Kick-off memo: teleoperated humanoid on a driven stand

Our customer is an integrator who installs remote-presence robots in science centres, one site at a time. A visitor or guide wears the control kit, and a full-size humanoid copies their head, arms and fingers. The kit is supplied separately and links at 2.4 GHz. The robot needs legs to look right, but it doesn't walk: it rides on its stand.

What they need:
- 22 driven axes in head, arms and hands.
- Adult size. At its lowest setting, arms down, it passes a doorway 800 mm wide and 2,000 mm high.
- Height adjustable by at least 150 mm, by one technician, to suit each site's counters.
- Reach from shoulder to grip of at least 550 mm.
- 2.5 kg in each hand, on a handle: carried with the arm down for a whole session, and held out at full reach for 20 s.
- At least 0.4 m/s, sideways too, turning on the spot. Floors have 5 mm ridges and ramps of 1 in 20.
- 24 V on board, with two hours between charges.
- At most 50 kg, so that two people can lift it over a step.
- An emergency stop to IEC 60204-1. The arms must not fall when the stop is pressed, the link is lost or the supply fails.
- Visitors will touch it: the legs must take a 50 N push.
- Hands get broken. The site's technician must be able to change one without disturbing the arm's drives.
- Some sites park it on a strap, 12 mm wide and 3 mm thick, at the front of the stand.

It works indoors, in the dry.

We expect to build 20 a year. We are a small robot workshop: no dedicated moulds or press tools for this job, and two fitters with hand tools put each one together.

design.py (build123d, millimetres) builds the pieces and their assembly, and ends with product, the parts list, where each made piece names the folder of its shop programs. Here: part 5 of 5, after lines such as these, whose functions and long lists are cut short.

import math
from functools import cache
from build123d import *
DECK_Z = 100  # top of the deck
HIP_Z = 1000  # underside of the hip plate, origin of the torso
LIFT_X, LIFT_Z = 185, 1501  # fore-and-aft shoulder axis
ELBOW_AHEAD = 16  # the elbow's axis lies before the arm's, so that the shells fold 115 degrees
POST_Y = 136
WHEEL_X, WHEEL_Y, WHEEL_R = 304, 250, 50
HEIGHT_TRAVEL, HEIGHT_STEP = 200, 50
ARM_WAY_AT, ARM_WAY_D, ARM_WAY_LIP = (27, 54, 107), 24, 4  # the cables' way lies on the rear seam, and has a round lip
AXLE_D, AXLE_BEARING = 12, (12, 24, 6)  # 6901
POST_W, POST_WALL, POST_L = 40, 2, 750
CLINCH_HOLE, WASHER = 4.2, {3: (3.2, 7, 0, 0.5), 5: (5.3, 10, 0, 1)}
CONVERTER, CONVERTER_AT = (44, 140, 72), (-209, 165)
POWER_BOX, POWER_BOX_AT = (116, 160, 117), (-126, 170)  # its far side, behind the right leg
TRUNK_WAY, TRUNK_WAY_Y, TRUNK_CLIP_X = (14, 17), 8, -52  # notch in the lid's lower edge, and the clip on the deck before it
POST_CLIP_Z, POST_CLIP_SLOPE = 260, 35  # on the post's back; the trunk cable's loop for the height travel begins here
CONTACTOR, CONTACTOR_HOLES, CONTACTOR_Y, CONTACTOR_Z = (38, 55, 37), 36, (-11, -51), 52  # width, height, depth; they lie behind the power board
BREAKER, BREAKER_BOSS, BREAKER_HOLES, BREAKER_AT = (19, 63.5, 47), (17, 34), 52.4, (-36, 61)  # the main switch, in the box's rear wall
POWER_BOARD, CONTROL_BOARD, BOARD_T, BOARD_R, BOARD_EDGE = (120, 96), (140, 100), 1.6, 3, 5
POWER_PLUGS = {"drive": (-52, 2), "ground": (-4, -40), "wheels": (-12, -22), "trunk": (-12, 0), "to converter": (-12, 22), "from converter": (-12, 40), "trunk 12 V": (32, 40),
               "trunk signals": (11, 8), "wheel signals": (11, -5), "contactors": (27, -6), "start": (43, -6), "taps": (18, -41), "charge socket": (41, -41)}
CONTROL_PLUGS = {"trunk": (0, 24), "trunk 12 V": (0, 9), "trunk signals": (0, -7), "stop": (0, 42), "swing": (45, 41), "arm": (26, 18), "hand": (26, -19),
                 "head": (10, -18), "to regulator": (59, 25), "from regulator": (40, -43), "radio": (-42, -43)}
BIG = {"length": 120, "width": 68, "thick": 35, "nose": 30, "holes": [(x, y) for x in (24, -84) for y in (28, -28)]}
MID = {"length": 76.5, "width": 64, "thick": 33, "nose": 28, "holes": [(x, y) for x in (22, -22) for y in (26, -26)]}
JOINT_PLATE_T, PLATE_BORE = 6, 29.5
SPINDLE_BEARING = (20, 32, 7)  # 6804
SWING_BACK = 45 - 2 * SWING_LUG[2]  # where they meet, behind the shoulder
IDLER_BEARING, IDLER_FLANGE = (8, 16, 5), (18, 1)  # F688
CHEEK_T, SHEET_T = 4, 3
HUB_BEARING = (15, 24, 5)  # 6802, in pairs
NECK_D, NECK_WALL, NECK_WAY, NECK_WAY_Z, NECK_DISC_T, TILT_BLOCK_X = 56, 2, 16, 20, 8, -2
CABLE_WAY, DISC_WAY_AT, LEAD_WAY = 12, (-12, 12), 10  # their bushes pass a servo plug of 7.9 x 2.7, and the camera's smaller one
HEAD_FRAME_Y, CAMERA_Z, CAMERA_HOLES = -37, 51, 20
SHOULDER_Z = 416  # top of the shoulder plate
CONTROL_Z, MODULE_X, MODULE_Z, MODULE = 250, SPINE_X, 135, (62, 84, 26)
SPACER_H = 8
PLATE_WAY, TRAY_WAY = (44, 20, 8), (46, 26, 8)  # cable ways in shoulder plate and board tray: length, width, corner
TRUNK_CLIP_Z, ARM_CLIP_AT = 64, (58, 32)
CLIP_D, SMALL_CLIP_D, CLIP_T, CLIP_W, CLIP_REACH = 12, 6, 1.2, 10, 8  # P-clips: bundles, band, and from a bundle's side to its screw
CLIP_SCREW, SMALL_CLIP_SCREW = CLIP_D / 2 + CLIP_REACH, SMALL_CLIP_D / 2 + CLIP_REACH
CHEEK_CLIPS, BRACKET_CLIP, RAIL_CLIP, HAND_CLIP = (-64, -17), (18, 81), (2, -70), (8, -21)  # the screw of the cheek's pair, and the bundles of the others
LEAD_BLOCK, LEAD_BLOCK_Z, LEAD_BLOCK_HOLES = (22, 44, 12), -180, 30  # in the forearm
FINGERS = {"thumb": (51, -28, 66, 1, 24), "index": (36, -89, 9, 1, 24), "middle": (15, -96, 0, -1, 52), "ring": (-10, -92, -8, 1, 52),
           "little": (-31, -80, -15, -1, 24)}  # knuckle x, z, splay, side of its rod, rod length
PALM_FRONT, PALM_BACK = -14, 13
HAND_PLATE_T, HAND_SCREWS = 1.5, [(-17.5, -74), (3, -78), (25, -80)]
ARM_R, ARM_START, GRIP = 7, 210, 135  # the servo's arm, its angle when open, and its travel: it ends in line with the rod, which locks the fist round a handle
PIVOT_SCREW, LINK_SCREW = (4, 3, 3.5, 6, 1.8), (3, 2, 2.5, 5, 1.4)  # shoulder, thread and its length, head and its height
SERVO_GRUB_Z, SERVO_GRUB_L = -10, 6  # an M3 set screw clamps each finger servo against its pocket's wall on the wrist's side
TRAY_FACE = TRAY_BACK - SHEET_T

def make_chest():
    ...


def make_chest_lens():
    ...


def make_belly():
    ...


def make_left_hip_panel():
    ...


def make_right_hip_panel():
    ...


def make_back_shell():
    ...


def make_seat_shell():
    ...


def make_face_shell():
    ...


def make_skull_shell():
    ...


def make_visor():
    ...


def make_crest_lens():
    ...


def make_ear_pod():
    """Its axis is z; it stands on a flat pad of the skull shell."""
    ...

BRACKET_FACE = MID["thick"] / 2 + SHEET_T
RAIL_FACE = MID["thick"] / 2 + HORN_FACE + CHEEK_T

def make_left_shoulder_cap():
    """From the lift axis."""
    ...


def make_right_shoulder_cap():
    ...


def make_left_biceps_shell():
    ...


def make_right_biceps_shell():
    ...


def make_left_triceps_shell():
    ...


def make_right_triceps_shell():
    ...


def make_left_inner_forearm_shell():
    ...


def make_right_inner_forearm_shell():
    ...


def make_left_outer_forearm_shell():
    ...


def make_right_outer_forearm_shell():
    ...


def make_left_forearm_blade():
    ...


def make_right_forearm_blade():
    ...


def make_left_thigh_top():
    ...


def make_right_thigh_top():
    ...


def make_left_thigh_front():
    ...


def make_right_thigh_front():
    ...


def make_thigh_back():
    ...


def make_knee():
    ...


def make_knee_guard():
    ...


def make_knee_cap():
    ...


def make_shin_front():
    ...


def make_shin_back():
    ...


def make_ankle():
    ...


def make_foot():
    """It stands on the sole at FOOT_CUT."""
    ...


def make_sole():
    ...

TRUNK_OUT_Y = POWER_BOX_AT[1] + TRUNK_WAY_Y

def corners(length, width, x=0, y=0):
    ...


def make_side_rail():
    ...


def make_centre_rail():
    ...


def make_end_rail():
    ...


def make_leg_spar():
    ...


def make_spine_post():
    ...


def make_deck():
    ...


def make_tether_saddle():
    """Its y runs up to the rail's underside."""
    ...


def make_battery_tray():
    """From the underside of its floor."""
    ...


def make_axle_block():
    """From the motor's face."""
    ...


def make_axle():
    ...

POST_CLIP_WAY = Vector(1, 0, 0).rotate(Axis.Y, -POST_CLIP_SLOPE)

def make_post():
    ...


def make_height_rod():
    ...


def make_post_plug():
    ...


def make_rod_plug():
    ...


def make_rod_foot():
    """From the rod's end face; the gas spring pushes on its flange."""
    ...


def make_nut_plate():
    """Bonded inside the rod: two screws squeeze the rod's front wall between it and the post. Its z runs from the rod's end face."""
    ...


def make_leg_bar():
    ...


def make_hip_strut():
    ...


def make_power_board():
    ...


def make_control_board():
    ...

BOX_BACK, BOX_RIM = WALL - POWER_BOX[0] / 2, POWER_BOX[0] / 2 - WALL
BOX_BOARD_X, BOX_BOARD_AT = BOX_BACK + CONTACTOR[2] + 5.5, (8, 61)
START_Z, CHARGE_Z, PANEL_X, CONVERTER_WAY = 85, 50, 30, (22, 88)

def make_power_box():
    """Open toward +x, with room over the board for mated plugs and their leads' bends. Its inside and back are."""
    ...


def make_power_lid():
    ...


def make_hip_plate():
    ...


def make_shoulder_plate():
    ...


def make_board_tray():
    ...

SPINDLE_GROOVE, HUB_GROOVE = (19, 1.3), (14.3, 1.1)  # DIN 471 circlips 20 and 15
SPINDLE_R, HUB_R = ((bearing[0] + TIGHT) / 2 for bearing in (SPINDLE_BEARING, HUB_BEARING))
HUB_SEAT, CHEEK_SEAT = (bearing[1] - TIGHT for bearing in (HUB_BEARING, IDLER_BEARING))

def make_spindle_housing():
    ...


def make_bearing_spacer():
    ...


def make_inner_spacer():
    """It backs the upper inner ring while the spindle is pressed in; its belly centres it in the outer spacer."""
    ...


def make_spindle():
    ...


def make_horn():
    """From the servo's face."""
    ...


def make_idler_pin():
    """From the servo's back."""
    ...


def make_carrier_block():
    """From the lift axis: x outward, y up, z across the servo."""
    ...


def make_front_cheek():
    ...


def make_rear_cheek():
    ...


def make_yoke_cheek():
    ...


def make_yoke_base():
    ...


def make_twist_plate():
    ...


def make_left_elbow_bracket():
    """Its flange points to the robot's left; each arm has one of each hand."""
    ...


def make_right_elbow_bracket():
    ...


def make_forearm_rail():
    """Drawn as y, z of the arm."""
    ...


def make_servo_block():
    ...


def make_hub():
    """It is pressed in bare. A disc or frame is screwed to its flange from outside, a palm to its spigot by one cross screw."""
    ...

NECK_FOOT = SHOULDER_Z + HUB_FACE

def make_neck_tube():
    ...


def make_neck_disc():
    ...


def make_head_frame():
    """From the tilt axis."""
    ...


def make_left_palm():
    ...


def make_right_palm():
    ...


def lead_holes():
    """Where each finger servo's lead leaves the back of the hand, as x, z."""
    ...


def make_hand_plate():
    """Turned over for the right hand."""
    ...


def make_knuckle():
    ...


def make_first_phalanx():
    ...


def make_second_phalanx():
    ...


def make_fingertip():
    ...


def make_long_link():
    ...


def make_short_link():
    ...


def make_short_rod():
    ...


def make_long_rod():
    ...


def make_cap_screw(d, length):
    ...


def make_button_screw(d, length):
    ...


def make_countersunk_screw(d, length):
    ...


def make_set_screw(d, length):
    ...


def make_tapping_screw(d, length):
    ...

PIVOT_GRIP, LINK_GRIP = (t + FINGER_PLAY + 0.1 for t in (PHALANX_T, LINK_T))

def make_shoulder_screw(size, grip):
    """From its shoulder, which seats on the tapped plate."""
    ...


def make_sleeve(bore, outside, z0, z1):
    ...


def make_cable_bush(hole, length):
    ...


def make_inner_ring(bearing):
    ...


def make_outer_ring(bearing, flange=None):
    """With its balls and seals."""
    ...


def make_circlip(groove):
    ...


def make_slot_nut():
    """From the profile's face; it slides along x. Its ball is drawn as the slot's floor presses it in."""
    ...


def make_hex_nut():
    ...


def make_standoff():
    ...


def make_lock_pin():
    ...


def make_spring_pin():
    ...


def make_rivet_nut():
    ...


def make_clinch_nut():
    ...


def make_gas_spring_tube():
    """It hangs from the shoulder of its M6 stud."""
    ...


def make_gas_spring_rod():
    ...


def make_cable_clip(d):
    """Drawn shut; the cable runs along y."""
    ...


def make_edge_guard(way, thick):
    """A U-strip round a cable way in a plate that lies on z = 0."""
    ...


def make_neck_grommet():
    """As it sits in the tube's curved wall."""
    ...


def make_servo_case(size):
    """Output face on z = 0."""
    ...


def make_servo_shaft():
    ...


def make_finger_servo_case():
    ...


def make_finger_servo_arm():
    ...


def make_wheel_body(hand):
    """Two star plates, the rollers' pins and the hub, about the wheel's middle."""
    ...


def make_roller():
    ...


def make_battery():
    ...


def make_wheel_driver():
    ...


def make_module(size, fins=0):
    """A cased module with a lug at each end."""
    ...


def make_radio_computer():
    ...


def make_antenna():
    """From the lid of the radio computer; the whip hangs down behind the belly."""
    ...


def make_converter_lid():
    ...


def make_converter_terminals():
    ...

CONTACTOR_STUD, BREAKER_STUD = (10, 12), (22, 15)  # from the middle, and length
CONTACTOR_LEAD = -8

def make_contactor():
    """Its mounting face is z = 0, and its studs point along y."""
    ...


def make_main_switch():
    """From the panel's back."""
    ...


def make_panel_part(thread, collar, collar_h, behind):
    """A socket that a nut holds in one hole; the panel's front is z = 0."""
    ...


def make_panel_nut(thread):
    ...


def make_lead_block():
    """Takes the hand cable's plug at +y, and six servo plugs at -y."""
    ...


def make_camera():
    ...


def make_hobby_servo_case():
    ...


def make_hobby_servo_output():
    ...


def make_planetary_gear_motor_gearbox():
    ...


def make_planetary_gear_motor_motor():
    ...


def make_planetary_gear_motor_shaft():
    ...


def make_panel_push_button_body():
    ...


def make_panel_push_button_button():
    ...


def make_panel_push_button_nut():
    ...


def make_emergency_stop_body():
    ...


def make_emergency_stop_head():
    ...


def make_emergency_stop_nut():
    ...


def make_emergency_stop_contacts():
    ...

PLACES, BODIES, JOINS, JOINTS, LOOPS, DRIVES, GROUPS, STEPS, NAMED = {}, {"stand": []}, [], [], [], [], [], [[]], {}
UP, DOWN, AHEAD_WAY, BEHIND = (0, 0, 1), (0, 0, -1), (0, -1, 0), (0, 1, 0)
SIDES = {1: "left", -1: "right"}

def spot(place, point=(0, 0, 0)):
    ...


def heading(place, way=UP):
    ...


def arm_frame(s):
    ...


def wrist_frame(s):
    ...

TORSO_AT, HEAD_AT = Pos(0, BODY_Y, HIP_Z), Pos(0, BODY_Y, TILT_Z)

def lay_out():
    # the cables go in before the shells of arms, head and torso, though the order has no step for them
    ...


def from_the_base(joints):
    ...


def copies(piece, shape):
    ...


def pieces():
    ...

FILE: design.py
# ---------------------------------------------------------------- cables
#
# Rails
#   24 V battery, 60 A and 120 A for 10 s: 10 mm2 to the main switch, an 80 A breaker that cuts off everything.
#   Behind it the logic has its own 3 A fuse, and the charge socket a 5 A fuse and a diode.
#   24 V drives, 82 A if all motors peak at once: behind the contactors K1 and K2, 100 A each and in series. Fuses: wheels 30 A, trunk 30 A, converter 20 A.
#   12 V, 30 A: the converter on the deck, then a 30 A fuse.   7.4 V, 30 A: the servo regulator in the belly, between fuses of 10 and 30 A.
#   5 V, 3 A: step-down converter on the control board, from the logic rail; it stays on when the stop button is pressed.
#   Each arm has fuses of 15 A for 24 and 12 V and of 10 A for 7.4 V on the control board; the head has one of 10 A.
# Start and stop
#   No servo has a holding brake, so the arms are held or laid down under power, and the drives are cut only then (stop category 1 of IEC 60204-1).
#   Both contacts of the stop button feed the relay K5, whose capacitor keeps it in for 3 to 9 s after the loop opens, whatever the controller does.
#   All other coils are fed through both contacts of K5, and switched to ground by the controller, which reads the stop loop and the drive rail.
#   The start button works only while the mirror contacts show K1 and K2 open. It pulls in K1 and the relays K3, which holds the coils' feed, and K4,
#   which charges the drive rail through a resistor; then the controller closes K2 and frees the servo pulses.
#   Radio link lost for 200 ms: the wheels stop, and arms, hands and head hold their place under power.
#   A servo at 70 C, a minute over its rated current, or a low battery: the arm is swung clear of the chest and lowered to the side, and the hand keeps its grip.
#   Stop button or a fault: the wheels stop, both arms are laid down so within 3 s, and the controller, or else K5, drops all coils. Only the start button brings them back.
#   K3 and K4 then put a resistor across the 12 and 24 V rails. If the supply itself fails, these slow the arms' fall, but don't hold them.
# Plugs
#   No lead fits a rail of another voltage: the 24 V leads end in XT60, the 12 V trunk in Mega-Fit 2 x 2 with two pins a pole,
#   and the leads from converter and regulator in the XT60 of the other gender than the 24 V leads on their board.
# Loads
#   Four wheel motors, 2.8 A rated, 9 A peak, and their encoders: the two wheel drivers, on the drive rail (4 mm2) and one serial line,
#   both of which go to the right driver and on from its through terminals to the left one, and each driver has its own address; motor cables 2 x 1 + 4 x 0.14 mm2.
#   Swing and lift servos, 24 V, 6 A peak; twist and elbow servos, 12 V, 6 A peak: each has its own driver and encoder, and all eight share one RS-485 bus.
#   Bus cables 6 x 1 + 2 x 0.25 mm2, whose two 12 V pairs run on past the lift servo's plug.
#   Wrist servos, 4 A peak, and finger servos, 1 A peak: 7.4 V and pulses 0 to 5 (right) and 6 to 11 (left) of the control board; hand cable 4 x 0.5 + 6 x 0.14 mm2 to the lead block in the forearm.
#   Pan and tilt servos, 4 A peak: 7.4 V and pulses 12 and 13; their own leads.   Camera, 5 V: USB of the radio computer, with the small plug at the camera.
#   Radio computer, 5 V: serial line of the control board; its antenna sends through the resin shells.   Stop button: its own lead to the control board.
#   Trunk: 4 x 4 mm2 for the drive rail, 12 V and their returns, and 7 x 0.5 mm2 for logic, stop loop, the coils' two switches and the wheels' serial line.

PLUG_H, TWIN_LEAD = 28, 4.5  # a mated power plug over its board, and the thickness of its two wires of 4 mm2
CLIPPED, SMALL_CLIPPED = CLIP_T + CLIP_D / 2, CLIP_T + SMALL_CLIP_D / 2  # from a face to the middle of a bundle that is clipped to it
TRUNK_Y, TRUNK_END = TRAY_FACE - CLIPPED, (0, -10, 218)


def cable(d, start, end, *runs, finish="black rubber"):
    """Each run is (body, its frame, points); start and end are the directions at the two ends, in the frames there."""
    stops = [(body, Vector(spot(place, point))) for body, place, points in runs for point in points]
    legs = [b - a for (_, a), (_, b) in zip(stops, stops[1:])]
    ways = [heading(runs[0][1], start), *((u / u.length ** 2 + v / v.length ** 2) for u, v in zip(legs, legs[1:])), heading(runs[-1][1], end)]
    return {"d": d, "finish": finish, "through": [[body, [round(v, 2) for v in point], [round(v, 3) for v in Vector(way).normalized()]] for (body, point), way in zip(stops, ways)]}


def power_plug(name, height=13):
    y, z = POWER_PLUGS[name]
    return POWER_BOX_AT[0] + BOX_BOARD_X + BOARD_T + height, POWER_BOX_AT[1] + BOX_BOARD_AT[0] + y, DECK_Z + BOX_BOARD_AT[1] + z


def control_plug(name, s=1, height=14):
    x, z = CONTROL_PLUGS[name]
    return s * x, TRAY_FACE - SPACER_H - BOARD_T - height, CONTROL_Z + z


def mated(plug, name):
    """A lead runs straight through its power plug before it bends."""
    return [plug(name), plug(name, height=PLUG_H)]


def stand_cables():
    on_stand = lambda *points: ("stand", Pos(), points)
    out, studs_x = (1, 0, 0), POWER_BOX_AT[0] + BOX_BACK + CONTACTOR[2] / 2
    breaker_stud = lambda way: (POWER_BOX_AT[0] + BREAKER_AT[0], 189, DECK_Z + BREAKER_AT[1] + way * BREAKER_STUD[0])
    stud = lambda k, way: (studs_x, POWER_BOX_AT[1] + CONTACTOR_Y[k] + way * CONTACTOR_STUD[0], 188)
    in_clip = [(TRUNK_CLIP_X + end, TRUNK_OUT_Y, DECK_Z + CLIPPED) for end in (-CLIP_W / 2, CLIP_W / 2)]
    on_post = [tuple(Vector(0, POST_Y + POST_W / 2 + CLIPPED, POST_CLIP_Z) + POST_CLIP_WAY * end) for end in (-CLIP_W / 2, CLIP_W / 2)]
    height_loop = [(37, 165, 276), (94, 187, 299), (119, 225, 289), (109, 257, 256), (39, 256, 219), (-9, 245, 216), (-51, 228, 228), (-70, 193, 291)]  # it pays out behind the legs as the body is raised
    sheath_end = (-78, TRUNK_OUT_Y, 109)
    leads = [cable(7, UP, UP, on_stand((-166, 195, 66), (-165, 195, 100), breaker_stud(-1)), finish="red plastic"),  # battery, main switch, K1, K2 and power board
             cable(7, AHEAD_WAY, AHEAD_WAY, on_stand(breaker_stud(1), stud(0, 1)), finish="red plastic"),
             cable(7, AHEAD_WAY, AHEAD_WAY, on_stand(stud(0, -1), stud(1, 1)), finish="red plastic"),
             cable(7, (1, -0.3, 0), (0, 1, -0.4), on_stand(stud(1, -1), (-140, 104, 182), (-130, 110, 173), power_plug("drive", 10)), finish="red plastic"),
             cable(7, UP, (0, -1, 0.3), on_stand((-156, 195, 66), (-147, 199, 84), (-131, 197, 101), power_plug("ground", 10))),
             cable(4, out, UP, on_stand(power_plug("taps"), (-116, 202, 112), (-128, 209, 98), (-148, 196, 108), (-147, 184, 135), (-149, 184, 177), (-157, 172, 190))),  # taps
             cable(3, out, BEHIND, on_stand(power_plug("start", 8), (-112, 220, 160), (-99, 214, 177), (-96, 227, 185))),
             cable(3.5, out, BEHIND, on_stand(power_plug("charge socket"), (-110, 222, 126), (-100, 222, 143), (-96, 234, 150))),
             cable(TWIN_LEAD, out, (0, -1, -0.5), on_stand(*mated(power_plug, "wheels"), (-91, 182, 140), (-91, 207, 133), (-96, 213, 110), (-98, 192, 88), (-95, 100, 85), (-92, 14, 86),
                                                           (-90, -17, 76), (-90, -31, 50), (-90, -47, 30))),  # wheel drivers
             cable(TWIN_LEAD, (1, 1, 0), (1, -1, 0), on_stand((-72, -47, 30), (0, -28, 30), (72, -47, 30))),
             cable(3, out, (0, -1, -0.5), on_stand(power_plug("wheel signals", 8), (-112, 197, 148), (-107, 211, 120), (-110, 194, 89), (-114, 140, 84), (-116, 14, 86), (-113, -17, 76),
                                                   (-113, -31, 50), (-112, -47, 30))),  # serial line to the right driver, and on to the left one
             cable(3, BEHIND, AHEAD_WAY, on_stand((-81, -47, 26), (-74, -27, 25), (-55, -19, 25), (0, -18, 25), (86, -19, 25), (105, -27, 26), (112, -47, 30))),
             cable(12, out, UP, on_stand(sheath_end, *in_clip, (-25, 177, 114), (-7, 174, 137), (-4, 172, 155), (-21, 165, 215), (-19, 164, 233), *on_post, *height_loop, (-61, 135, 463)),
                   ("torso", Pos(), [(-38, 118, 694), (-28, 110, 871), (-13, 88, 935), (-3, 53, 976), (0, 42, 1015)]),
                   ("torso", TORSO_AT, [(0, TRUNK_Y, TRUNK_CLIP_Z - CLIP_W), (0, TRUNK_Y, TRUNK_CLIP_Z), (0, TRUNK_Y, 100), (0, 8, 170), TRUNK_END])),  # trunk
             cable(TWIN_LEAD, out, out, on_stand(*mated(power_plug, "trunk"), (-95, 165, 150), (-95, 169, 126), sheath_end)),  # its tails
             cable(TWIN_LEAD, out, out, on_stand(*mated(power_plug, "trunk 12 V"), (-88, 202, 186), (-82, 192, 152), (-92, 186, 122), sheath_end)),
             cable(4, out, out, on_stand(power_plug("trunk signals", 8), (-106, 187, 158), (-101, 180, 126), sheath_end))]
    for y in CONTACTOR_Y:  # coils and mirror contacts
        y += POWER_BOX_AT[1] + CONTACTOR_LEAD
        leads.append(cable(3, out, UP, on_stand(power_plug("contactors", 8), (-117, 207, 144), (-120, 212, 114), (-137, 210, 106), (-151, 197, 107), (-153, y + 28, 107), (-153, y + 9, 108), (-153.5, y, 126))))
    for s in (1, -1):
        leads += [cable(5, AHEAD_WAY, (s, 0, 0), on_stand((s * 80, -103, 30), (s * 56, -180, 36), (s * 48, -232, 41), (s * 76, -WHEEL_Y, 41.6))),
                  cable(5, (0, 1, 0.6), (s, 0, 0), on_stand((s * 106, -47, 30), (s * 103, -30, 50), (s * 100, -20, 76), (s * 84, 10, 86), (s * 66, 90, 85), (s * 52, 170, 84), (s * 44, 205, 70), (s * 49, 240, 46), (s * 76, WHEEL_Y, 41.6)))]
    way_x, way_z = POWER_BOX_AT[0] + CONVERTER_WAY[0], DECK_Z + CONVERTER_WAY[1]
    for k, (dx, dz) in enumerate(corners(4.6, 4.6)):  # 24 V to the converter and 12 V back
        plug = mated(power_plug, "from converter" if dz > 0 else "to converter")
        x, (_, y, z) = CONVERTER_AT[0] + 12 - 8 * k, plug[0]
        leads.append(cable(TWIN_LEAD, out, BEHIND, on_stand(*plug, (dx - 93, y - 16, z), (way_x + dx, 104, way_z + dz), (way_x + dx, 88, way_z + dz), (-124, 76 - 2 * k, 178 + 2 * dz),
                                                            (-170, 70 - 3 * k, 162 + dz), (x + 6, 68 - 3 * k, 153), (x, 90, 152)), finish="black rubber" if k % 2 else "red plastic"))
    return leads


def torso_cables():
    on_torso, on_neck = (lambda *points: ("torso", TORSO_AT, points)), (lambda *points: ("neck", TORSO_AT, points))
    way = NECK_FOOT + NECK_WAY_Z
    neck_loop = lambda x: [(x, 48, 358), (x, 80, 351), (x, 95, 371), (x, 76, 395), (x, 60, 413), (x, 60, 440), (x, 48, way - 2), (x, 38, way)]  # slack for the pan
    return [cable(TWIN_LEAD, (0, -0.4, 1), BEHIND, on_torso(TRUNK_END, (0, -27, 248), (0, -22, 270), *mated(control_plug, "trunk")[::-1])),  # the trunk's tails
            cable(TWIN_LEAD, (0, -0.4, 1), BEHIND, on_torso(TRUNK_END, (4, -20, 240), (2, -15, 255), *mated(control_plug, "trunk 12 V")[::-1])),
            cable(4, UP, BEHIND, on_torso(TRUNK_END, (-2, -4, 237), control_plug("trunk signals", height=8))),
            cable(5, (0.3, 0, -1), DOWN, on_torso(control_plug("to regulator"), (68, 13, 228), (64, 20, 177))),
            cable(TWIN_LEAD, AHEAD_WAY, BEHIND, on_torso(*mated(control_plug, "from regulator"), (MODULE_X, -19, 190), (MODULE_X, TRAY_FACE - MODULE[2], 171))),
            cable(5, DOWN, DOWN, on_torso(control_plug("radio", height=10), (-MODULE_X, 20, 177))),
            cable(4, AHEAD_WAY, DOWN, on_torso(control_plug("stop", height=9), (0, -25, 290), (6, -62, 300), (12, -66, 335), (10, -30, 346), (2, 10, 330), (0, 39, 326), (2, 58, 335),
                                               (5, 69, 317))),  # stop button; its loop lets the back shell stand 150 off
            cable(3, UP, BEHIND, on_torso(control_plug("head", -1), (-9, 6, 280), (-4, -8, 340), (0, -24, 376), (0, -10, 390.8))),  # pan
            cable(3, UP, BEHIND, on_torso(control_plug("head"), (9, 6, 280), (3, 20, 342), *neck_loop(2.2)),
                  on_neck((2.2, 28, way), (-3, 10, 481), (-9, 10, 540), (-10, 10, 590), (-10, 9, 603), (-15, -4, 610), (-24, -22, 604), (-29, -33, 618), (-27.2, -23, 630), (-27.2, -10, 629))),  # tilt
            cable(4, (-0.3, -0.3, 1), AHEAD_WAY, on_torso((-55, 14, 177), (-62, 0, 215), (-40, 0, 300), (-6, 22, 346), *neck_loop(-1.7)),
                  on_neck((-1.7, 28, way), (-1.7, 22, way), (-6, 4, 484), (-13, 13, 540), (-13, 12, 588), (-13, 13, 602), (-13, 25, 613), (-13, 44, 623)),
                  ("head", HEAD_AT, [(-12, 42, 21), (-6, 10, 44), (0, -22, CAMERA_Z), (0, HEAD_FRAME_Y - SHEET_T, CAMERA_Z)]))]  # camera

def arm_cables(s):
    side = SIDES[s]
    run = lambda body, place: lambda *points: (body, place, [(s * x, y, z) for x, y, z in points])
    on_torso, on_box = run("torso", TORSO_AT), run(f"{side} shoulder box", TORSO_AT)
    on_arm, on_forearm, on_hand = run(f"{side} upper arm", arm_frame(s)), run(f"{side} forearm", arm_frame(s)), run(f"{side} hand", wrist_frame(s))
    ends = (CLIP_W / 2, -CLIP_W / 2)
    on_plate = lambda aside: [(ARM_CLIP_AT[0] - end, ARM_CLIP_AT[1] + aside, SHOULDER_Z + CLIPPED) for end in ends]
    on_cheek = lambda way, aside: [(LIFT_X + CHEEK_CLIPS[0] + way * CLIP_SCREW + aside, BIG["thick"] / 2 + SHEET_T + CLIPPED + (1 + way) * CLIP_T, LIFT_Z - HIP_Z + CHEEK_CLIPS[1] + way * end)
                                   for end in ends]
    on_bracket = lambda aside: [(BRACKET_FACE + CLIPPED, BRACKET_CLIP[0] + aside, BRACKET_CLIP[1] + end) for end in ends]
    on_rail = [(RAIL_FACE + SMALL_CLIPPED, RAIL_CLIP[0], RAIL_CLIP[1] + end) for end in ends]
    on_back = [(HAND_CLIP[0], PALM_BACK + HAND_PLATE_T + SMALL_CLIPPED, HAND_CLIP[1] + end) for end in ends]
    swing_loop = lambda k: [(82, 30 + k, 440), (82 - k, 49, 463), (87 - k, 79 + k, 455), (118 + k, 77 + k, 441), (123 + k, 40, 449)]
    arm_loop = lambda k: [on_box((140 + k, 53, 448 + k)), on_arm((k - 36, 84, 204), (k - 34, 112, 135), (k - 28, 126, 66 + k), (2, 126, 35 + k), (33 - k, 108 - k, 50), (35, 83 - k, 90 - k),
                                                                   (ARM_WAY_AT[0], ARM_WAY_AT[1], ARM_WAY_AT[2] - k), (27, 29 + k, 104 - k), *on_bracket(k))]
    block_top, block_end = (LEAD_BLOCK_Z + way * LEAD_BLOCK[1] / 2 for way in (1, -1))
    leads = [cable(6, UP, UP, on_torso(control_plug("swing"), (38, 0, 368))),  # bus to the swing servo
             cable(6, (0, -0.7, 1), AHEAD_WAY, on_torso(control_plug("arm"), (23, 5, 289), (18, 16, 317), (14, 37, 332), (13, 56, 366), (7, 61, 414), (16, 42, 429), (46, 27, 423),
                                                        *on_plate(-3), *swing_loop(-3)),
                   on_box(*on_cheek(-1, -3), (94, 27, 506), (92, 53, 528), (110, 70, 507), (117, 43, 490), (111, 15, 501))),  # bus to the lift servo
             cable(6, BEHIND, DOWN, on_box((121, 15, 501), (118, 49, 494), (127, 69, 519), (131, 47, 532), (128, 26, 513), *on_cheek(1, -3)), *arm_loop(3),
                   on_arm((23, 27, 61), (12, 31, 50), (0, 22, 37), (0, 16, 29))),  # to the elbow servo
             cable(6, UP, UP, on_arm((0, 6, 29), (0, 10, 70), (0, 27, 121))),  # to the twist servo
             cable(6, UP, DOWN, on_torso(control_plug("hand"), (20, 4, 262), (16, 3, 291), (9, 19, 317), (6, 36, 330), (8, 58, 366), (12, 64, 409), (26, 57, 426), (36, 45, 428),
                                         *on_plate(3), *swing_loop(3)),
                   on_box(*on_cheek(-1, 3), (107, 34, 514), (120, 38, 525), (139, 35, 512), *on_cheek(1, 3)), *arm_loop(-3), on_arm((31, 10, 48), (40, -9, 25), (38.5, -ELBOW_AHEAD, 0)),
                   on_forearm((36, -7, -35), *on_rail, (34, 11, -97), (30, 19, -109), (19, 15, -131), (21, 0, block_top))),  # hand cable; it crosses the elbow on its axis
             cable(3, DOWN, BEHIND, on_forearm((21, -7.5, block_end), (13, -19, -220), (3, -25, -236), (0, -10, -244.3))),  # wrist
             cable(6, DOWN, DOWN, on_forearm((21, 2, block_end), (8, -4, -220), (-13, 9, -226), (-12, 30, -229), (11, 40, -241), (23, 33, -263), (21, 29, -287)),
                   on_hand(*on_back))]  # the five finger leads in one sleeve, with a bow of slack for the wrist
    for x, z in lead_holes():
        leads.append(cable(2.2, DOWN, AHEAD_WAY, on_hand(on_back[1], ((x + HAND_CLIP[0]) / 2, 22, min(z / 2 - 14, -36)), *[(x, 24, z - 8)] * (z > on_back[1][2]), (x, PALM_BACK, z))))
    return leads


def cables():
    return stand_cables() + torso_cables() + arm_cables(1) + arm_cables(-1)


def show():
    grip = lambda side, *angles: {f"{side} {name}": angle for name, angle in zip(FINGERS, angles)}
    fist, pinch, flat = (55, GRIP, GRIP, GRIP, GRIP), (60, 76, 50, 40, 30), (0, 0, 0, 0, 0)
    return [
        {"move": {"roll": 250, "head pan": 35, "head tilt": 18, "left elbow": 85, "right elbow": 85, "left wrist": 80, "right wrist": 20}, "seconds": 1.5},
        {"move": {"left lift": 60, "left swing": 75, "left twist": -70, "left elbow": 35, "right lift": 60, "right swing": 75, "right twist": -85, "right elbow": 35, "head pan": 0}, "seconds": 1.5},
        {"move": {**grip("left", *fist), **grip("right", *pinch)}, "seconds": 0.8},
        {"move": {"left lift": 92, "left swing": 10, "left twist": -85, "left elbow": 95, "left wrist": 0, "right lift": 20, "right swing": 15, "right twist": 25, "right elbow": 90,
                  "head pan": -45, "head tilt": -10}, "seconds": 1.6},
        {"move": {**grip("left", *flat), **grip("right", *flat), "head pan": 0, "head tilt": 0}, "seconds": 0.8},
    ]


if __name__ == "__main__":
    lay_out()
    assembly = Compound(children=[
        *copies("End rail", make_end_rail()),  # End rail
        *copies("Side rail", make_side_rail()),  # Side rail
        *copies("Centre rail", make_centre_rail()),  # Centre rail
        *copies("Tether saddle", make_tether_saddle()),  # Tether saddle
        *copies("Axle", make_axle()),  # Axle
        *copies("Axle block", make_axle_block()),  # Axle block
        *copies("Deck", make_deck()),  # Deck
        *copies("Post plug", make_post_plug()),  # Post plug
        *copies("Post", make_post()),  # Post
        *copies("Power box", make_power_box()),  # Power box
        *copies("Power board", make_power_board()),  # Power board
        *copies("Power lid", make_power_lid()),  # Power lid
        *copies("Leg spar", make_leg_spar()),  # Leg spar
        *copies("Knee", make_knee()),  # Knee
        *copies("Ankle", make_ankle()),  # Ankle
        *copies("Sole", make_sole()),  # Sole
        *copies("Foot", make_foot()),  # Foot
        *copies("Shin back", make_shin_back()),  # Shin back
        *copies("Thigh back", make_thigh_back()),  # Thigh back
        *copies("Left thigh top", make_left_thigh_top()),  # Left thigh top
        *copies("Knee guard", make_knee_guard()),  # Knee guard
        *copies("Knee cap", make_knee_cap()),  # Knee cap
        *copies("Shin front", make_shin_front()),  # Shin front
        *copies("Left thigh front", make_left_thigh_front()),  # Left thigh front
        *copies("Right thigh top", make_right_thigh_top()),  # Right thigh top
        *copies("Right thigh front", make_right_thigh_front()),  # Right thigh front
        *copies("Leg bar", make_leg_bar()),  # Leg bar
        *copies("Battery tray", make_battery_tray()),  # Battery tray
        *copies("Height rod", make_height_rod()),  # Height rod
        *copies("Rod foot", make_rod_foot()),  # Rod foot
        *copies("Nut plate", make_nut_plate()),  # Nut plate
        *copies("Rod plug", make_rod_plug()),  # Rod plug
        *copies("Shoulder plate", make_shoulder_plate()),  # Shoulder plate
        *copies("Servo block", make_servo_block()),  # Servo block
        *copies("Hub", make_hub()),  # Hub
        *copies("Neck disc", make_neck_disc()),  # Neck disc
        *copies("Spindle housing", make_spindle_housing()),  # Spindle housing
        *copies("Bearing spacer", make_bearing_spacer()),  # Bearing spacer
        *copies("Inner spacer", make_inner_spacer()),  # Inner spacer
        *copies("Spindle", make_spindle()),  # Spindle
        *copies("Carrier block", make_carrier_block()),  # Carrier block
        *copies("Hip plate", make_hip_plate()),  # Hip plate
        *copies("Spine post", make_spine_post()),  # Spine post
        *copies("Hip strut", make_hip_strut()),  # Hip strut
        *copies("Board tray", make_board_tray()),  # Board tray
        *copies("Control board", make_control_board()),  # Control board
        *copies("Front cheek", make_front_cheek()),  # Front cheek
        *copies("Rear cheek", make_rear_cheek()),  # Rear cheek
        *copies("Horn", make_horn()),  # Horn
        *copies("Yoke cheek", make_yoke_cheek()),  # Yoke cheek
        *copies("Idler pin", make_idler_pin()),  # Idler pin
        *copies("Twist plate", make_twist_plate()),  # Twist plate
        *copies("Yoke base", make_yoke_base()),  # Yoke base
        *copies("Left elbow bracket", make_left_elbow_bracket()),  # Left elbow bracket
        *copies("Right elbow bracket", make_right_elbow_bracket()),  # Right elbow bracket
        *copies("Forearm rail", make_forearm_rail()),  # Forearm rail
        *copies("Left palm", make_left_palm()),  # Left palm
        *copies("Knuckle", make_knuckle()),  # Knuckle
        *copies("First phalanx", make_first_phalanx()),  # First phalanx
        *copies("Second phalanx", make_second_phalanx()),  # Second phalanx
        *copies("Fingertip", make_fingertip()),  # Fingertip
        *copies("Long link", make_long_link()),  # Long link
        *copies("Short link", make_short_link()),  # Short link
        *copies("Short rod", make_short_rod()),  # Short rod
        *copies("Long rod", make_long_rod()),  # Long rod
        *copies("Hand plate", make_hand_plate()),  # Hand plate
        *copies("Left biceps shell", make_left_biceps_shell()),  # Left biceps shell
        *copies("Left triceps shell", make_left_triceps_shell()),  # Left triceps shell
        *copies("Left inner forearm shell", make_left_inner_forearm_shell()),  # Left inner forearm shell
        *copies("Left forearm blade", make_left_forearm_blade()),  # Left forearm blade
        *copies("Left outer forearm shell", make_left_outer_forearm_shell()),  # Left outer forearm shell
        *copies("Left shoulder cap", make_left_shoulder_cap()),  # Left shoulder cap
        *copies("Right palm", make_right_palm()),  # Right palm
        *copies("Right biceps shell", make_right_biceps_shell()),  # Right biceps shell
        *copies("Right triceps shell", make_right_triceps_shell()),  # Right triceps shell
        *copies("Right inner forearm shell", make_right_inner_forearm_shell()),  # Right inner forearm shell
        *copies("Right forearm blade", make_right_forearm_blade()),  # Right forearm blade
        *copies("Right outer forearm shell", make_right_outer_forearm_shell()),  # Right outer forearm shell
        *copies("Right shoulder cap", make_right_shoulder_cap()),  # Right shoulder cap
        *copies("Neck tube", make_neck_tube()),  # Neck tube
        *copies("Head frame", make_head_frame()),  # Head frame
        *copies("Face shell", make_face_shell()),  # Face shell
        *copies("Visor", make_visor()),  # Visor
        *copies("Crest lens", make_crest_lens()),  # Crest lens
        *copies("Skull shell", make_skull_shell()),  # Skull shell
        *copies("Ear pod", make_ear_pod()),  # Ear pod
        *copies("Belly", make_belly()),  # Belly
        *copies("Left hip panel", make_left_hip_panel()),  # Left hip panel
        *copies("Right hip panel", make_right_hip_panel()),  # Right hip panel
        *copies("Chest", make_chest()),  # Chest
        *copies("Chest lens", make_chest_lens()),  # Chest lens
        *copies("Seat shell", make_seat_shell()),  # Seat shell
        *copies("Back shell", make_back_shell()),  # Back shell
        *copies("Slot nut", make_slot_nut()),  # Slot nut
        *copies("Axle bearing outer ring", make_outer_ring(AXLE_BEARING)),  # Axle bearing outer ring
        *copies("Axle bearing inner ring", make_inner_ring(AXLE_BEARING)),  # Axle bearing inner ring
        *copies("Axle shim", make_sleeve(18, 25, -0.3, 0)),  # Axle shim
        *copies("Wheel gearbox", make_planetary_gear_motor_gearbox()),  # Wheel gearbox
        *copies("Wheel motor", make_planetary_gear_motor_motor()),  # Wheel motor
        *copies("Wheel motor shaft", make_planetary_gear_motor_shaft()),  # Wheel motor shaft
        *copies("Right-hand wheel", make_wheel_body(-1)),  # Right-hand wheel
        *copies("Roller", make_roller()),  # Roller
        *copies("Left-hand wheel", make_wheel_body(1)),  # Left-hand wheel
        *copies("Washer M5", make_sleeve(*WASHER[5])),  # Washer M5
        *copies("Rivet nut", make_rivet_nut()),  # Rivet nut
        *copies("Converter", make_module(CONVERTER)),  # Converter
        *copies("Converter lid", make_converter_lid()),  # Converter lid
        *copies("Converter terminals", make_converter_terminals()),  # Converter terminals
        *copies("Main switch", make_main_switch()),  # Main switch
        *copies("Contactor", make_contactor()),  # Contactor
        *copies("Start button", make_panel_push_button_body()),  # Start button
        *copies("Start button cap", make_panel_push_button_button()),  # Start button cap
        *copies("Start button nut", make_panel_push_button_nut()),  # Start button nut
        *copies("Charge socket", make_panel_part(16, 19, 4, 16)),  # Charge socket
        *copies("Charge socket nut", make_panel_nut(16)),  # Charge socket nut
        *copies("Clinch nut M3", make_clinch_nut()),  # Clinch nut M3
        *copies("Battery", make_battery()),  # Battery
        *copies("Wheel driver", make_wheel_driver()),  # Wheel driver
        *copies("Gas spring tube", make_gas_spring_tube()),  # Gas spring tube
        *copies("Gas spring rod", make_gas_spring_rod()),  # Gas spring rod
        *copies("Lock pin", make_lock_pin()),  # Lock pin
        *copies("Plate edge guard", make_edge_guard(PLATE_WAY, JOINT_PLATE_T)),  # Plate edge guard
        *copies("Cable clip", make_cable_clip(CLIP_D)),  # Cable clip
        *copies("Small cable clip", make_cable_clip(SMALL_CLIP_D)),  # Small cable clip
        *copies("Washer M3", make_sleeve(*WASHER[3])),  # Washer M3
        *copies("Hub bearing outer ring", make_outer_ring(HUB_BEARING)),  # Hub bearing outer ring
        *copies("Hub bearing inner ring", make_inner_ring(HUB_BEARING)),  # Hub bearing inner ring
        *copies("Hub circlip", make_circlip(HUB_GROOVE)),  # Hub circlip
        *copies("Small servo", make_hobby_servo_case()),  # Small servo
        *copies("Small servo spline", make_hobby_servo_output()),  # Small servo spline
        *copies("Spindle bearing outer ring", make_outer_ring(SPINDLE_BEARING)),  # Spindle bearing outer ring
        *copies("Spindle bearing inner ring", make_inner_ring(SPINDLE_BEARING)),  # Spindle bearing inner ring
        *copies("Spindle circlip", make_circlip(SPINDLE_GROOVE)),  # Spindle circlip
        *copies("Shoulder servo", make_servo_case(BIG)),  # Shoulder servo
        *copies("Shoulder servo shaft", make_servo_shaft()),  # Shoulder servo shaft
        *copies("Standoff", make_standoff()),  # Standoff
        *copies("Tray edge guard", make_edge_guard(TRAY_WAY, SHEET_T)),  # Tray edge guard
        *copies("Board spacer", make_sleeve(3.2, 6, 0, SPACER_H)),  # Board spacer
        *copies("Radio computer", make_radio_computer()),  # Radio computer
        *copies("Servo regulator", make_module(MODULE, 6)),  # Servo regulator
        *copies("Antenna", make_antenna()),  # Antenna
        *copies("Spring pin", make_spring_pin()),  # Spring pin
        *copies("Idler bearing outer ring", make_outer_ring(IDLER_BEARING, IDLER_FLANGE)),  # Idler bearing outer ring
        *copies("Idler bearing inner ring", make_inner_ring(IDLER_BEARING)),  # Idler bearing inner ring
        *copies("Arm servo", make_servo_case(MID)),  # Arm servo
        *copies("Arm servo shaft", make_servo_shaft()),  # Arm servo shaft
        *copies("Lead block", make_lead_block()),  # Lead block
        *copies("Finger servo", make_finger_servo_case()),  # Finger servo
        *copies("Finger servo arm", make_finger_servo_arm()),  # Finger servo arm
        *copies("Hex nut M3", make_hex_nut()),  # Hex nut M3
        *copies("Lead bush", make_cable_bush(LEAD_WAY, HAND_PLATE_T)),  # Lead bush
        *copies("Neck grommet", make_neck_grommet()),  # Neck grommet
        *copies("Cable bush", make_cable_bush(CABLE_WAY, SHEET_T)),  # Cable bush
        *copies("Camera", make_camera()),  # Camera
        *copies("Insert M4", make_sleeve(4, 5, -8, 0)),  # Insert M4
        *copies("Stop button", make_emergency_stop_body()),  # Stop button
        *copies("Stop button head", make_emergency_stop_head()),  # Stop button head
        *copies("Stop button nut", make_emergency_stop_nut()),  # Stop button nut
        *copies("Stop button contacts", make_emergency_stop_contacts()),  # Stop button contacts
        *copies("Cap screw M6x45", make_cap_screw(6, 45)),  # Cap screw M6x45
        *copies("Cap screw M4x40", make_cap_screw(4, 40)),  # Cap screw M4x40
        *copies("Set screw M5x6", make_set_screw(5, 6)),  # Set screw M5x6
        *copies("Set screw M5x12", make_set_screw(5, 12)),  # Set screw M5x12
        *copies("Set screw M3x6", make_set_screw(3, SERVO_GRUB_L)),  # Set screw M3x6
        *copies("Cap screw M5x20", make_cap_screw(5, 20)),  # Cap screw M5x20
        *copies("Button screw M5x10", make_button_screw(5, 10)),  # Button screw M5x10
        *copies("Cap screw M6x30", make_cap_screw(6, 30)),  # Cap screw M6x30
        *copies("Button screw M3x6", make_button_screw(3, 6)),  # Button screw M3x6
        *copies("Tapping screw 2.9x9.5", make_tapping_screw(2.9, 9.5)),  # Tapping screw 2.9x9.5
        *copies("Button screw M6x25", make_button_screw(6, 25)),  # Button screw M6x25
        *copies("Cap screw M5x80", make_cap_screw(5, 80)),  # Cap screw M5x80
        *copies("Button screw M5x16", make_button_screw(5, 16)),  # Button screw M5x16
        *copies("Button screw M5x8", make_button_screw(5, 8)),  # Button screw M5x8
        *copies("Button screw M3x8", make_button_screw(3, 8)),  # Button screw M3x8
        *copies("Button screw M5x12", make_button_screw(5, 12)),  # Button screw M5x12
        *copies("Button screw M3x12", make_button_screw(3, 12)),  # Button screw M3x12
        *copies("Button screw M4x25", make_button_screw(4, 25)),  # Button screw M4x25
        *copies("Button screw M4x6", make_button_screw(4, 6)),  # Button screw M4x6
        *copies("Button screw M4x8", make_button_screw(4, 8)),  # Button screw M4x8
        *copies("Countersunk screw M4x12", make_countersunk_screw(4, 12)),  # Countersunk screw M4x12
        *copies("Cap screw M4x30", make_cap_screw(4, 30)),  # Cap screw M4x30
        *copies("Button screw M4x10", make_button_screw(4, 10)),  # Button screw M4x10
        *copies("Cap screw M6x25", make_cap_screw(6, 25)),  # Cap screw M6x25
        *copies("Cap screw M8x30", make_cap_screw(8, 30)),  # Cap screw M8x30
        *copies("Cap screw M6x20", make_cap_screw(6, 20)),  # Cap screw M6x20
        *copies("Cap screw M3x14", make_cap_screw(3, 14)),  # Cap screw M3x14
        *copies("Button screw M4x12", make_button_screw(4, 12)),  # Button screw M4x12
        *copies("Button screw M5x20", make_button_screw(5, 20)),  # Button screw M5x20
        *copies("Cap screw M4x10", make_cap_screw(4, 10)),  # Cap screw M4x10
        *copies("Pivot screw", make_shoulder_screw(PIVOT_SCREW, PIVOT_GRIP)),  # Pivot screw
        *copies("Link screw", make_shoulder_screw(LINK_SCREW, LINK_GRIP)),  # Link screw
        *copies("Tapping screw 2.2x6.5", make_tapping_screw(2.2, 6.5)),  # Tapping screw 2.2x6.5
        *copies("Tapping screw 2.9x13", make_tapping_screw(2.9, 13)),  # Tapping screw 2.9x13
        *copies("Cap screw M4x16", make_cap_screw(4, 16)),  # Cap screw M4x16
        *copies("Cap screw M4x12", make_cap_screw(4, 12)),  # Cap screw M4x12
    ])

    product = {
        "name": "Teleoperated humanoid on a mecanum stand",
        "yearly": 20,
        "pieces": pieces(),
        "bodies": BODIES,
        "joins": JOINS,
        "joints": from_the_base(JOINTS),
        "loops": LOOPS,
        "drives": DRIVES,
        "tools": NAMED["tools"],
        "stops": [{"joint": "height", "at": at, "between": [NAMED["rod"], NAMED["stop"]]} for at in (0, HEIGHT_TRAVEL)]
                 + [{"joint": f"{side} swing", "at": -SWING_BACK, "between": NAMED[f"{side} swing stop"]} for side in SIDES.values()],
        "rolls": {"along": [0, -1, 0], "wheels": NAMED["wheels"]},  # it also runs sideways and turns on the spot
        "cables": cables(),
        "order": GROUPS + STEPS[0],
        "show": show(),
        "spec": {"grams": 38000, "volts": 24},
    }
